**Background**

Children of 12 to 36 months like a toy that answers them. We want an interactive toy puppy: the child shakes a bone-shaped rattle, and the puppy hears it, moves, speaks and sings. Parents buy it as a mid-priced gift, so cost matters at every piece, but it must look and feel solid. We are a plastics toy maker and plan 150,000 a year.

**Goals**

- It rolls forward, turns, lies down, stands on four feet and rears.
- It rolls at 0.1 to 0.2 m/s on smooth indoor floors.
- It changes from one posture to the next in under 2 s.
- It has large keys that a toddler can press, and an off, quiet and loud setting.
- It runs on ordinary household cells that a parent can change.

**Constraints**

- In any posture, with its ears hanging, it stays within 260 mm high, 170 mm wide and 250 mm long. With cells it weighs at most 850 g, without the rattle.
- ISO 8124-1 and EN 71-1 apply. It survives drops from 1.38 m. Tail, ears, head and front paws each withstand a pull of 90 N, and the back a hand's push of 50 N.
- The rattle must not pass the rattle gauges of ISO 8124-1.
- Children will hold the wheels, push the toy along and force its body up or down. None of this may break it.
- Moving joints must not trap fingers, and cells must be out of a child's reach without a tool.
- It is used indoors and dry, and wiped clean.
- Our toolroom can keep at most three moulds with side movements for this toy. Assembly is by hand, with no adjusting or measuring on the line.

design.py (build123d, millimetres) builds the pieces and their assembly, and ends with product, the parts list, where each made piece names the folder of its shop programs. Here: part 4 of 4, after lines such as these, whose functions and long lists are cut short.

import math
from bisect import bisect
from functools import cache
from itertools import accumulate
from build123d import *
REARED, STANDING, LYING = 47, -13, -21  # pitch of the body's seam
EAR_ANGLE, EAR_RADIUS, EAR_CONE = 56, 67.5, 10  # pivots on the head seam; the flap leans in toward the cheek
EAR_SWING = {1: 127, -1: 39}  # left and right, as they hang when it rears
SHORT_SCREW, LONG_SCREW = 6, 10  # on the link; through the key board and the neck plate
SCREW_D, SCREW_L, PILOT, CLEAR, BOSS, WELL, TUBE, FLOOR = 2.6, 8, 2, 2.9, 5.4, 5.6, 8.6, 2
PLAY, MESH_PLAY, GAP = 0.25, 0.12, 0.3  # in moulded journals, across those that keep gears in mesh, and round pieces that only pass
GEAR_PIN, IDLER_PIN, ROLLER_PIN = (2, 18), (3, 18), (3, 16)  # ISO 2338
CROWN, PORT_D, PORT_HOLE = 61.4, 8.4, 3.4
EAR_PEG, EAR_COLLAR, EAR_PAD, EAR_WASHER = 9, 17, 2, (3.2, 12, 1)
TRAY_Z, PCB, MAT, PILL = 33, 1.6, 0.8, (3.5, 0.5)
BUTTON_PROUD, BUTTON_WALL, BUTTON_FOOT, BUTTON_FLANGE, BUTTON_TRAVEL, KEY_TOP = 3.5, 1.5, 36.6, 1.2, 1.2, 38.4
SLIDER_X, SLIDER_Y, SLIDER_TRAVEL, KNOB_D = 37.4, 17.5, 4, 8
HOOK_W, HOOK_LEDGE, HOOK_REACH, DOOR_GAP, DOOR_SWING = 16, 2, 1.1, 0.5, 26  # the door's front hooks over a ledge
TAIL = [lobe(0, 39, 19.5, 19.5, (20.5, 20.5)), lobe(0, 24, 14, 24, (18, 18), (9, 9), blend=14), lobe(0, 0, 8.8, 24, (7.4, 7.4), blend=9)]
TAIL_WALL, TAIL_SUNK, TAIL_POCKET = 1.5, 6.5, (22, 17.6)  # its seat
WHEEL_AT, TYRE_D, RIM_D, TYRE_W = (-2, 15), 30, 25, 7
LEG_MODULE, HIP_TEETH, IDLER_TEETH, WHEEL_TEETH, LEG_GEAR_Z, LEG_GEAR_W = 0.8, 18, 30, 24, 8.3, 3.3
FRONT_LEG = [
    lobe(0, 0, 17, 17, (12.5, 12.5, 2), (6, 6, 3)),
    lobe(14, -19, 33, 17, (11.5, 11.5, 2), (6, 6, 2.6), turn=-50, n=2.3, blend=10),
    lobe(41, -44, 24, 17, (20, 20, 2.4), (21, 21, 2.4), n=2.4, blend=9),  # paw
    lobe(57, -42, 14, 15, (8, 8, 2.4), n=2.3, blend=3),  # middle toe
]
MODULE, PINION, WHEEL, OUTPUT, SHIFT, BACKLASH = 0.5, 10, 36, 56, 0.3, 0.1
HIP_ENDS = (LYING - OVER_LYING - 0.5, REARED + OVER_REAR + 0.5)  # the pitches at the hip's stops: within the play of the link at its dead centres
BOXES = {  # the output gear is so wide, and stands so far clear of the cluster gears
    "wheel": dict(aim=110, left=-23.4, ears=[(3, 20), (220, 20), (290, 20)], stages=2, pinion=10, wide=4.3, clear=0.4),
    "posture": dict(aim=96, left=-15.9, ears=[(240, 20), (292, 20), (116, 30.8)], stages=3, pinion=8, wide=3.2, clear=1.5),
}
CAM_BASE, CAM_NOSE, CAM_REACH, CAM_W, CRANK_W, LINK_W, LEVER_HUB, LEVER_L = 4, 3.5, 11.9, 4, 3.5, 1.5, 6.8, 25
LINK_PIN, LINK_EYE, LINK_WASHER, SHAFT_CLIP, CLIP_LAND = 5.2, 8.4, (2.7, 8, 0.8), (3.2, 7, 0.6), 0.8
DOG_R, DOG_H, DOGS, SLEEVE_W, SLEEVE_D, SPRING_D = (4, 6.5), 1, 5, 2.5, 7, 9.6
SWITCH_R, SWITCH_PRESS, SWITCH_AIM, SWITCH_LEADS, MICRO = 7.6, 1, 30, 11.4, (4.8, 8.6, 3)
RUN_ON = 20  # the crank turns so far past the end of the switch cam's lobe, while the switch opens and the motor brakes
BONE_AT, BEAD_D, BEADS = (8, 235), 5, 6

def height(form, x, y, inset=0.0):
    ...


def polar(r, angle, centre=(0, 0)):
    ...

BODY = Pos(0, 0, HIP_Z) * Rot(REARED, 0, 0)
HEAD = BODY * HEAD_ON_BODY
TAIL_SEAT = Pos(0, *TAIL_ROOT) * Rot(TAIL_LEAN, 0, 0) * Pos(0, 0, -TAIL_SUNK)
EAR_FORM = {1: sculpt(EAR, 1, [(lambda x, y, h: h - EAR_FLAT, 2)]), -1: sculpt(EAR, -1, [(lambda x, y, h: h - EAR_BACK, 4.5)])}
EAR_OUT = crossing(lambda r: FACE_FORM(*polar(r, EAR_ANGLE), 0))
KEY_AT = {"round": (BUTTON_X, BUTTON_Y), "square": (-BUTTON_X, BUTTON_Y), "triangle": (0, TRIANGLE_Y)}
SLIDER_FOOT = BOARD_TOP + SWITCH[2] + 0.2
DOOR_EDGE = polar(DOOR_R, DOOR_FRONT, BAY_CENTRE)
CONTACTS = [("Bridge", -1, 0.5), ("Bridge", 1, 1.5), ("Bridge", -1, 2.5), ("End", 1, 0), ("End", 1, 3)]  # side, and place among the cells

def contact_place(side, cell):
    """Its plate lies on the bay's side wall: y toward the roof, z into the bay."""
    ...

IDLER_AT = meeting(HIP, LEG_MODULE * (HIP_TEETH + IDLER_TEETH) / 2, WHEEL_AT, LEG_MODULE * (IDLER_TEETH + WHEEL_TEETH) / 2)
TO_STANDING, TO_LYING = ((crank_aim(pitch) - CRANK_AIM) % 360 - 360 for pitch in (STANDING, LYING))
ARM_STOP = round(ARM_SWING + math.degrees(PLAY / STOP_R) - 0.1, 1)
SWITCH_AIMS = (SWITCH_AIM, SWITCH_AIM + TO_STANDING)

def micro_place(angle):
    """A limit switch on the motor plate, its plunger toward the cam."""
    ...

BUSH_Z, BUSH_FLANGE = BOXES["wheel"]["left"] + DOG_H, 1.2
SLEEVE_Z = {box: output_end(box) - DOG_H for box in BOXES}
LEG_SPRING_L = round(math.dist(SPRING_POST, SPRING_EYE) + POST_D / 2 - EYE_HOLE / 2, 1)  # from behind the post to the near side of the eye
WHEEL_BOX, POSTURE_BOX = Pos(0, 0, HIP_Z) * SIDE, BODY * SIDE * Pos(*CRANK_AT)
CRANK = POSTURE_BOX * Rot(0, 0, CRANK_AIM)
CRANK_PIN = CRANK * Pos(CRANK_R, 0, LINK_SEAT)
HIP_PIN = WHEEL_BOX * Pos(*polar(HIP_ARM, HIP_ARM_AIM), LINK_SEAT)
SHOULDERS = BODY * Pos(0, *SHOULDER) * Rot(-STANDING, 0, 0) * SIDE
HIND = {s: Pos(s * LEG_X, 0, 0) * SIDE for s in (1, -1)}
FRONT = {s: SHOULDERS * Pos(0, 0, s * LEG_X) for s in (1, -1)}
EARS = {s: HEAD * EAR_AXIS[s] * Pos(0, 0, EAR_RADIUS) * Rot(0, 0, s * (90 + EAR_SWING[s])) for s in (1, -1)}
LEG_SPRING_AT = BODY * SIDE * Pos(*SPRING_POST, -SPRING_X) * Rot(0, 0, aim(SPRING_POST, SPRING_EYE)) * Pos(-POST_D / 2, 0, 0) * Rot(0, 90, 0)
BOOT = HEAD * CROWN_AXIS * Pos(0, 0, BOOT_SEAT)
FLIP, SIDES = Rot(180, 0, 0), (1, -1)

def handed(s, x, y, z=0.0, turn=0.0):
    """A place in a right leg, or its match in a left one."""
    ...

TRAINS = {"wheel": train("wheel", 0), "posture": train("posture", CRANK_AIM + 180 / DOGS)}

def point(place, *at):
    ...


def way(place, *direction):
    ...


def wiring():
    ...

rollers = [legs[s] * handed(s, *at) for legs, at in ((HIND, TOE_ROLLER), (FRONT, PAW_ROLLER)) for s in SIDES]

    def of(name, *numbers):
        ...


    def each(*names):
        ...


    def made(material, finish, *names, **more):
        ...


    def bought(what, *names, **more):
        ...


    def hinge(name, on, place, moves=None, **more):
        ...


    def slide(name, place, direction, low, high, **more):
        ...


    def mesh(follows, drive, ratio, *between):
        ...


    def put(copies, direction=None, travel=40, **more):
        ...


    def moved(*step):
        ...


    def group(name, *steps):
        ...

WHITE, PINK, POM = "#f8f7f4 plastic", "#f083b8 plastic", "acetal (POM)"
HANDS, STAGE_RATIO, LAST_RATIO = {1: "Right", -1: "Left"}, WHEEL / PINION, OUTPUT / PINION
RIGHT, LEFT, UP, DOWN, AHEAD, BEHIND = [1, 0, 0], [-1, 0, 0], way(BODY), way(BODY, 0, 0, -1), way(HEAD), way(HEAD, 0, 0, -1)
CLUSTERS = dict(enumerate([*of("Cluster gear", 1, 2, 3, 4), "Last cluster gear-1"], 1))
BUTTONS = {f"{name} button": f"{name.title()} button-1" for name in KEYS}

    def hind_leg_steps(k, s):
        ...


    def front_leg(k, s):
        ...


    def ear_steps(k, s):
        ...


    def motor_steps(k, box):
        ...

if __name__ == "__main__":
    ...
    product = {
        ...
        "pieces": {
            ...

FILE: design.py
            **made("ABS", "#e4dfcf plastic", *(f"{box} {piece}" for box in ("Wheel", "Posture") for piece in ("gear case", "motor plate", "motor case"))),
            **made(POM, "#f2f2ee plastic", "Cluster gear", "Hip pinion", "Wheel", "Roller", "Ratchet sleeve", "Slip hub", "Overload hub", "Backstop", "Switch cam", "Shoulder lever", "Right shoulder hub", "Left shoulder hub", "Tail clip"),
            **made("PA6", "#ece4c8 plastic", "Wheel motor pinion", "Posture motor pinion", "Axle gear", "Idler gear"),
            **made("PA6-GF30", "#d9cfae plastic", "Last cluster gear", "Crank gear", "Crank"),
            **made("free-cutting steel 11SMnPb30", "steel", "Right axle", "Left axle", "Crank shaft", "Shoulder shaft"),
            **made("galvanised steel DX51D", "zinc steel", "Link", "Neck plate"),
            **made("spring steel", "steel", "Ratchet spring", "Overload spring", "Leg spring"),
            **made("stainless spring steel 301", "nickel", "Bridge contact", "End contact", flexible=True, set=True),
            **made("FR4", "green", "Main board", "Key board"),
            **bought(f"TAPPING {SCREW_D}x{SCREW_L}", *(f"{name} screw" for name in ("Hind leg", "Hip", "Case", "Foot", "Shoulder", "Front leg", "Body", "Strap", "Head", "Face", "Ear"))),
            **bought(f"TAPPING {SCREW_D}x{LONG_SCREW}", "Panel screw", "Neck screw"),
            **bought(f"TAPPING {SCREW_D}x{SHORT_SCREW}", "Link screw"),
            **bought(f"DIN6799 {SHAFT_CLIP[0]}", "Shaft clip"),
            **bought("ISO7045 M3x8", "Door screw"),
            **bought("INSERT M3x4", "Door insert"),
            **bought("wide washer {} x {} x {}".format(*EAR_WASHER), "Ear washer", material="steel", finish="zinc steel", grams=0.8),
            **bought("washer DIN 9021 {} x {} x {}".format(*LINK_WASHER), "Link washer", material="steel", finish="zinc steel", grams=0.3),
            **bought("retaining washer for M3, 5.5 x 0.5", "Door washer", material="PA6", finish="white plastic", grams=0.01),
            **bought("ISO2338 {}x{}".format(*GEAR_PIN), "Gear pin"),
            **bought("ISO2338 {}x{}".format(*IDLER_PIN), "Leg pin"),
            **bought("ISO2338 {}x{}".format(*ROLLER_PIN), "Roller pin"),
            **bought("CELL AA", "Cell", grams=23),
            **bought("brushed DC motor, size 130, 6 V 0.3 A, 1 mN m at 8000 rpm, with knurled shaft and suppressor", "Motor", material="steel", finish="zinc steel", grams=16),
            **bought("brushed DC motor, size 130, 6 V 0.3 A, 1 mN m at 8000 rpm, with knurled shaft and suppressor", "Motor shaft", material="steel", finish="steel", grams=0.85),
            **bought("subminiature limit switch 30 V 0.1 A", "Limit switch", material="PA6", finish="black plastic", grams=0.3),
            **bought("subminiature limit switch 30 V 0.1 A", "Limit plunger", material="PA6", finish="white plastic", grams=0.02),
            **bought("slide switch SS-13D07, three positions, 30 V 0.5 A", "Slide switch", material="steel", finish="steel", grams=0.7),
            **bought("slide switch SS-13D07, three positions, 30 V 0.5 A", "Switch lever", material="PA6", finish="black plastic", grams=0.05),
            **bought("speaker 29 mm, 8 ohm 0.5 W", "Speaker", material="steel", finish="zinc steel", grams=6),
            **bought("electret microphone 6 x 2.7, up to 10 V", "Microphone", material="aluminium", finish="aluminium", grams=0.2),
            **bought("carbon contact pill {} x {}, under 100 ohm".format(*PILL), "Contact pill", material="silicone", finish="black rubber", grams=0.006),
            **bought("acetal ball 5", "Bead", material=POM, finish="white plastic", grams=0.09, rattles=True),
        },
        "bodies": {
            "hind legs": ["Right hind leg-1"],
            "torso": [
                *each("Lower shell", "Upper shell", "Battery door", "Door screw", "Door washer", "Door insert", "Speaker", "Speaker strap", "Main board", "Key board", "Key mat", "Slide switch", "Back panel", "Tail", "Tail clip", "Leg spring"),
                *each("Posture gear case", "Posture motor plate", "Posture motor case", "Neck plate", "Face shell", "Rear head shell", "Nose", "Tongue", "Microphone boot", "Microphone"),
                *(copy for name, count in {"Body screw": 5, "Cell": 4, "Bridge contact": 3, "End contact": 2, "Strap screw": 2, "Panel screw": 5, "Head screw": 4, "Neck screw": 4, "Contact pill": 3, "Eye": 2, "Face screw": 4, "Limit switch": 2, "Foot screw": 2}.items() for copy in of(name, *range(1, count + 1))),
                "Motor-2", *of("Gear pin", 3, 4), *of("Case screw", 4, 5, 6),
            ],
            "front legs": [
                *each("Shoulder shaft", "Shoulder lever", "Right front leg", "Right front leg inner", "Left front leg", "Left front leg inner"),
                *each("Right shoulder hub", "Left shoulder hub"), *of("Shoulder screw", 1, 2), *of("Front leg screw", 1, 2, 3, 4), *of("Roller pin", 3, 4),
            ],
            "crank": [*each("Crank", "Crank shaft", "Crank gear", "Overload hub", "Overload spring", "Switch cam"), *of("Shaft clip", 1, 2), "Link washer-2", "Link screw-2"],
            "link": ["Link-1"],
            "axle": [*each("Axle gear", "Slip hub", "Right axle", "Left axle", "Ratchet sleeve", "Ratchet spring"), *of("Hip pinion", 1, 2)],
            "backstop": ["Backstop-1"],
            **{f"{box} motor": [f"Motor shaft-{k}", f"{box.title()} motor pinion-1"] for k, box in enumerate(BOXES, 1)},
            **{f"cluster {k}": [copy] for k, copy in CLUSTERS.items()},
            **{f"roller {k}": [f"Roller-{k}"] for k in range(1, 5)},
            **{f"limit {k}": [f"Limit plunger-{k}"] for k in (1, 2)},
            **{f"{hand} wheel": [f"Wheel-{k}", f"Tyre-{k}"] for k, hand in ((1, "right"), (2, "left"))},
            **{f"{hand} idler": [f"Idler gear-{k}"] for k, hand in ((1, "right"), (2, "left"))},
            **{f"{hand} ear": [*each(f"{hand.title()} ear", f"{hand.title()} ear label"), *(f"Ear {name}-{k}" for name in ("back", "washer", "screw"))] for k, hand in ((1, "left"), (2, "right"))},
            **{name: [copy] for name, copy in BUTTONS.items()},
            "slider": ["Slider-1", "Switch lever-1"],
        },
        "joins": [
            *([f"Thigh label-{k}", f"{HANDS[s]} hind leg-1", "glue"] for k, s in enumerate(SIDES, 1)),
            *([f"Leg pin-{2 * k - j}", f"{HANDS[s]} hind leg inner-1", "press"] for k, s in enumerate(SIDES, 1) for j in (0, 1)),  # all pins are a light press, and shut in at both ends
            *([f"Roller pin-{k + j}", f"{HANDS[s]} {leg} leg inner-1", "press"] for k, s in enumerate(SIDES, 1) for j, leg in ((0, "hind"), (2, "front"))),
            *([f"Gear pin-{k}", f"{'Wheel' if k < 3 else 'Posture'} gear case-1", "press"] for k in range(1, 5)),
            *([f"Tyre-{k}", f"Wheel-{k}", "clamp"] for k in (1, 2)),  # stretched over the ribbed rim, it grips by its own spring
            *([f"{box.title()} motor pinion-1", f"Motor shaft-{k}", "press"] for k, box in enumerate(BOXES, 1)),
            *([f"{HANDS[-s]} ear-1", other, how] for k, s in enumerate(SIDES, 1) for other, how in ((f"Ear back-{k}", "weld"), (f"{HANDS[-s]} ear label-1", "glue"))),  # ultrasonic: the ridge on the lip melts into the rebate
            *([f"{a}-1", f"{b}-1", "press"] for a, b in (("Slip hub", "Right axle"), ("Crank", "Crank shaft"), ("Switch cam", "Crank shaft"), ("Shoulder lever", "Shoulder shaft"), ("Overload hub", "Crank shaft"), ("Door washer", "Door screw"), ("Microphone", "Microphone boot"))),
            ["Door insert-1", "Lower shell-1", "press"],  # set in hot, so that the wall flows round its knurl
            *([f"{hand} shoulder hub-1", "Shoulder shaft-1", "press"] for hand in HANDS.values()),
            *([f"Limit switch-{k}", "Posture motor plate-1", "press"] for k in (1, 2)),  # the pegs only locate them: the motor case holds them down
            *([copy, "Lower shell-1", "stake"] for copy in (*of("Bridge contact", 1, 2, 3), *of("End contact", 1, 2))),  # a tab is bent over the bay's roof
            *([f"Shaft clip-{k}", "Crank shaft-1", "snap"] for k in (1, 2)),
            ["Slide switch-1", "Key board-1", "solder"],
            *(["Key mat-1", copy, "overmould"] for copy in of("Contact pill", 1, 2, 3)),
            ["Tail clip-1", "Tail-1", "snap"],
            ["Rattle top-1", "Rattle base-1", "weld"],  # ultrasonic, like the ears
        ],
        "joints": [
            hinge("hip", "hind legs", WHEEL_BOX, "torso", range=[pitch - REARED for pitch in HIP_ENDS]),
            hinge("crank", "torso", CRANK),
            hinge("link", "crank", CRANK_PIN * Pos(0, 0, -GAP - LINK_W / 2)),
            hinge("shoulder", "torso", SHOULDERS, "front legs", range=[0, ARM_STOP]),
            hinge("axle", "hind legs", WHEEL_BOX),
            {**slide("backstop", WHEEL_BOX * Pos(0, 0, BUSH_Z), (0, 0, 1), 0, DOG_H), "on": "axle"},
            *(hinge(f"{HANDS[s].lower()} {name}", "hind legs", HIND[s] * handed(s, *at, z)) for s in SIDES for name, at, z in (("wheel", WHEEL_AT, TYRE_W / 2), ("idler", IDLER_AT, LEG_GEAR_Z + 1))),
            *(hinge(f"roller {k}", "hind legs" if k < 3 else "front legs", place) for k, place in enumerate(rollers, 1)),
            *(hinge(f"cluster {k}", "hind legs" if k < 3 else "torso", place) for k, place in enumerate([*TRAINS["wheel"][:-1], *TRAINS["posture"][:-1]], 1)),
            *(hinge(f"{box} motor", on, TRAINS[box][-1]) for box, on in zip(BOXES, ("hind legs", "torso"))),
            *({**hinge(f"{hand} ear", "torso", EARS[s] * Pos(0, 0, EAR_OUT - 1 - EAR_RADIUS), slack=True), "axis": way(EARS[s])} for s, hand in ((1, "left"), (-1, "right"))),
            *(slide(f"limit {k}", POSTURE_BOX * micro_place(angle) * Pos(0, 0, MICRO[2] / 2), (1, 0, 0), -press, SWITCH_PRESS - press) for k, (angle, press) in enumerate(zip(SWITCH_AIMS, (SWITCH_PRESS, 0)), 1)),
            *(slide(f"{name} button", BODY * Pos(*at, KEY_TOP), (0, 0, 1), -BUTTON_TRAVEL, 0) for name, at in KEY_AT.items()),
            slide("slider", BODY * Pos(SLIDER_X, SLIDER_Y, SLIDER_FOOT), (0, 1, 0), 0, SLIDER_TRAVEL, holds_by=["Switch lever-1", "Slide switch-1"]),
        ],
        "stops": [
            *({"joint": name, "at": at, "between": [copy, other]} for name, copy in BUTTONS.items() for at, other in ((0, "Back panel-1"), (-BUTTON_TRAVEL, "Key board-1"))),
            *({"joint": "hip", "at": pitch - REARED, "between": ["Right hind leg inner-1", "Lower shell-1"]} for pitch in HIP_ENDS),
            {"joint": "shoulder", "at": ARM_STOP, "between": ["Right front leg inner-1", "Lower shell-1"]},
            *({"joint": "slider", "at": at, "between": ["Switch lever-1", "Slide switch-1"]} for at in (0, SLIDER_TRAVEL)),
        ],
        "loops": [{"between": ["link", "hind legs"], "at": point(HIP_PIN, 0, 0, -GAP - LINK_W / 2), "axis": [1, 0, 0]}],
        "couples": [
            mesh("right idler", "right wheel", WHEEL_TEETH / IDLER_TEETH, "Idler gear-1", "Wheel-1"),
            mesh("axle", "right idler", IDLER_TEETH / HIP_TEETH, "Hip pinion-1", "Idler gear-1"),
            mesh("left idler", "axle", HIP_TEETH / IDLER_TEETH, "Idler gear-2", "Hip pinion-2"),
            mesh("left wheel", "left idler", IDLER_TEETH / WHEEL_TEETH, "Wheel-2", "Idler gear-2"),
            mesh("cluster 2", "axle", LAST_RATIO, "Cluster gear-2", "Axle gear-1"),
            mesh("cluster 5", "crank", LAST_RATIO, CLUSTERS[5], "Crank gear-1"),
            *(mesh(f"cluster {k}", f"cluster {k + 1}", STAGE_RATIO, CLUSTERS[k], CLUSTERS[k + 1]) for k in (1, 4, 3)),
            *(mesh(f"{box} motor", f"cluster {k}", WHEEL / BOXES[box]["pinion"], f"{box.title()} motor pinion-1", CLUSTERS[k]) for box, k in zip(BOXES, (1, 3))),
        ],
        "followers": [
            {"joint": "shoulder", "between": ["Shoulder lever-1", "Crank-1"], "toward": -1},
            {"joint": "backstop", "between": ["Backstop-1", "Wheel gear case-1"], "toward": -1},
            *({"joint": f"limit {k}", "between": [f"Limit plunger-{k}", "Switch cam-1"], "toward": -1} for k in (1, 2)),
        ],
        "springs": [
            {"copy": "Leg spring-1", "from": ["torso", point(LEG_SPRING_AT)], "to": ["front legs", point(LEG_SPRING_AT, 0, 0, LEG_SPRING_L)]},
            {"copy": "Ratchet spring-1", "from": ["axle", point(WHEEL_BOX, 0, 0, SLEEVE_Z["wheel"] - SLEEVE_W)], "to": ["backstop", point(WHEEL_BOX, 0, 0, BUSH_Z + BUSH_FLANGE)]},
        ],
        "bends": [["Key mat-1", copy] for copy in BUTTONS.values()],
        "rolls": {"along": [0, 1, 0], "wheels": [["right wheel", "Tyre-1"], ["left wheel", "Tyre-2"], ["roller 1", "Roller-1"], ["roller 2", "Roller-2"]], "driven_by": "right wheel"},  # on four feet the paw rollers run too
        # Each motor gives 1 mN m at 8000 rpm, and 2.6 at the current limit; a mesh passes 0.9 of it. Each peak is where that drive's clutch slips.
        "drives": [
            {"joint": "right wheel", "by": ["Motor-1", "Motor shaft-1"], "rated": 0.055, "peak": 0.11, "speed": 495},
            {"joint": "crank", "by": ["Motor-2", "Motor shaft-2"], "rated": 0.21, "peak": 0.45, "speed": 147},
        ],
        # VM: four LR6 cells, 6 V, through a series diode and a 0.75 A resettable fuse (red and black leads to J1, the only plug of 2.5 mm pitch).
        # When the puppy is pushed along, the diode keeps the motor from charging the cells, and a suppressor diode holds VM under 10 V.
        # +3V3: from VM through the slider and a regulator, 250 mA. With the slider off, the motor bridges sleep and both motors stop.
        # Wheel motor and posture motor, 0.3 A each: the two bridges of a DRV8847, by J2 and J3. A shunt limits them to 0.75 A,
        # and the controller reads it and stops a motor that draws over 0.5 A for a second.
        # Limit switches (reared; standing to lying): controller inputs, by J4. Keys, lamps and slider: the eight-core ribbon on J5.
        # From lying to standing the posture motor runs backward until the second switch has closed and opened again, and then forward until it closes.
        # Microphone: band-pass amplifier and converter input, by J6 through the neck. Speaker: PAM8302, by J7, played at 0.2 W at most.
        "cables": wiring(),
        # Gears and journals are greased, and leads are soldered on before their parts go in. The drive is linked up on a fixture, whose nests match
        # the belly's, and lowered as one; the leg spring is hooked into its arm and stretched onto its post; the back lies beside the belly while
        # its leads are plugged in: the steps show only the pieces' ways
        "order": [
            group("right axle", put("Right axle-1"), put("Slip hub-1", LEFT), put("Axle gear-1", RIGHT, 50)),
            group("wheel motor", *motor_steps(1, "Wheel")),
            group(
                "wheel gearbox",
                put("Wheel gear case-1"),
                *(put(copies, RIGHT, 70) for copies in (of("Gear pin", 1, 2), "Backstop-1", "Left axle-1", "Ratchet spring-1", "Ratchet sleeve-1", "@right axle", "Cluster gear-2", "Cluster gear-1", "@wheel motor", "Wheel motor case-1", of("Case screw", 1, 2, 3))),
            ),
            *(front_leg(k, s) for k, s in enumerate(SIDES, 1)),
            group("front legs", put("Shoulder shaft-1"), put("Shoulder lever-1", LEFT), put("@Right front leg", RIGHT), put("@Left front leg", LEFT)),
            group("crank", put("Crank shaft-1"), put("Shaft clip-1", way(CRANK, 0, -1, 0), 10), put("Crank-1", RIGHT, 65), put("Overload hub-1", RIGHT, 60)),
            group("posture motor", *motor_steps(2, "Posture"), *(put([f"Limit switch-{k}", f"Limit plunger-{k}"], RIGHT) for k in (1, 2))),
            group(
                "drive",
                put("Posture gear case-1"),
                put("@crank", LEFT, 60),
                *(put(copies, RIGHT, 60) for copies in (of("Gear pin", 3, 4), "Crank gear-1", "Last cluster gear-1", "Cluster gear-4", "Cluster gear-3", "Overload spring-1", "@posture motor", "Switch cam-1", "Posture motor case-1", of("Case screw", 4, 5, 6))),
                put("Shaft clip-2", way(CRANK, 0, -1, 0), 10),
                put("@wheel gearbox", way(BODY, 0, -1, -0.3), 60),
                *(put(copies, LEFT) for copies in ("Link-1", of("Link washer", 1, 2), of("Link screw", 1, 2))),
                put("@front legs", way(BODY, 0, 1, 0)),
            ),
            *(ear_steps(k, s) for k, s in enumerate(SIDES, 1)),
            group("microphone", put("Microphone boot-1"), put("Microphone-1", way(BOOT, 0, 0, -1), 10)),
            group("face", put("Face shell-1"), put([*of("Eye", 1, 2), "Nose-1", "Tongue-1"], AHEAD), put(of("Face screw", 1, 2, 3, 4), BEHIND, 50)),
            group(
                "head",
                put("Rear head shell-1"),
                put("@microphone", AHEAD),
                *(put(f"@ear {k}", AHEAD, 60, turn={"at": point(EARS[s]), "axis": way(EARS[s]), "angle": -s * (EAR_SWING[s] + 20)}) for k, s in enumerate(SIDES, 1)),
                put("@face", AHEAD, 80),
                put(of("Head screw", 1, 2, 3, 4), BEHIND, 70),
            ),
            group("key board", put("Key board-1"), put(["Slide switch-1", "Switch lever-1"], UP)),
            group("key mat", put("Key mat-1"), put(of("Contact pill", 1, 2, 3), DOWN, 10)),
            group("panel", put("Back panel-1"), put([*BUTTONS.values(), "Slider-1"], DOWN), put("@key mat", DOWN), put("@key board", DOWN)),
            group(
                "back",
                put("Upper shell-1"),
                put("Tail-1", way(BODY * TAIL_SEAT)),
                put("Tail clip-1", LEFT, 15),
                put("@panel", UP),
                put(of("Panel screw", 1, 2, 3, 4, 5), DOWN),
                put("@head", AHEAD, 80),
                *(put(copies, path=[[35 * v for v in BEHIND], moved(0, 0, -40)]) for copies in ("Neck plate-1", of("Neck screw", 1, 2, 3, 4))),
            ),
            group("rattle", put("Rattle base-1"), put(of("Bead", *range(1, BEADS + 1)), [0, 0, 1]), put("Rattle top-1", [0, 0, 1])),
            group("door", put("Battery door-1"), put("Door washer-1", UP, 15)),
            put("Lower shell-1"),
            put("Door insert-1", UP, 70),
            *(put(f"{kind} contact-{k}", way(BODY * contact_place(side, at), 0, -1, 0), 25) for k, (kind, side, at) in zip((1, 2, 3, 1, 2), CONTACTS)),
            *(put(copies, UP, 70) for copies in ("Speaker-1", "Speaker strap-1", of("Strap screw", 1, 2), "Main board-1", "@drive", of("Foot screw", 1, 2), "Leg spring-1")),
            put("@back", UP, 70),
            put(of("Body screw", 1, 2, 3, 4, 5), DOWN, 60),
            *(step for k, s in enumerate(SIDES, 1) for step in hind_leg_steps(k, s)),
            *(put(copy, DOWN, 25) for copy in of("Cell", 4, 3, 2, 1)),
            put("@door", turn={"at": point(BODY * Pos(0, *DOOR_EDGE), 0, 1.25, -1), "axis": RIGHT, "angle": DOOR_SWING}, path=[moved(0, 0, -2), moved(0, *polar(12, -60))]),
            put("Door screw-1", DOWN, 15),
            put("@rattle", [0, 0, 1]),
        ],
        "show": [
            {"move": {"slider": SLIDER_TRAVEL}, "seconds": 0.3},
            {"move": {"triangle button": -BUTTON_TRAVEL}, "light": True, "seconds": 0.2},
            {"move": {"triangle button": 0, "crank": round(TO_STANDING), "left ear": -100, "right ear": 45}, "seconds": 1.1},
            {"move": {"right wheel": -240}, "seconds": 0.8},
            {"move": {"crank": round(TO_LYING)}, "seconds": 0.8},
            {"move": {"crank": round(TO_STANDING) + 6 + RUN_ON}, "seconds": 0.4},  # back over the standing switch, and forward onto it
            {"move": {"crank": round(TO_STANDING)}, "seconds": 0.3},
            {"move": {"crank": -360, "left ear": 0, "right ear": 0}, "seconds": 1.7},
            {"move": {"right wheel": -480}, "seconds": 0.8},
        ],
        "beside": [*each("Rattle base", "Rattle top"), *of("Bead", *range(1, BEADS + 1))],
        "spec": {
            "grams": 730,
            "volts": 6,
            "use": "toy",
            "drop_mm": 1380,  # ISO 8124-1, for children up to 18 months
            "loads": [  # the pull test of EN 71-1, and a toddler's hand on the back
                {"on": "Tail-1", "newtons": 90, "way": way(BODY * TAIL_SEAT)},
                {"on": "Tail-1", "newtons": 90, "way": RIGHT, "at": point(BODY * TAIL_SEAT, 0, 0, TAIL[0][1] + TAIL_SUNK)},
                *({"on": f"{HANDS[-s]} ear-1", "newtons": 90, "way": way(EARS[s]), "at": point(EARS[s], 0, 0, height(EAR_FORM[1], 0, 0))} for s in SIDES),
                {"on": "Face shell-1", "newtons": 90, "way": AHEAD, "at": point(HEAD, 0, CROWN - 2, 8)},
                {"on": "Right front leg-1", "newtons": 90, "way": RIGHT, "at": point(FRONT[1], *FRONT_LEG[2][:2], 19)},
                {"on": "Back panel-1", "newtons": 50, "way": DOWN},
            ],
        },
    }
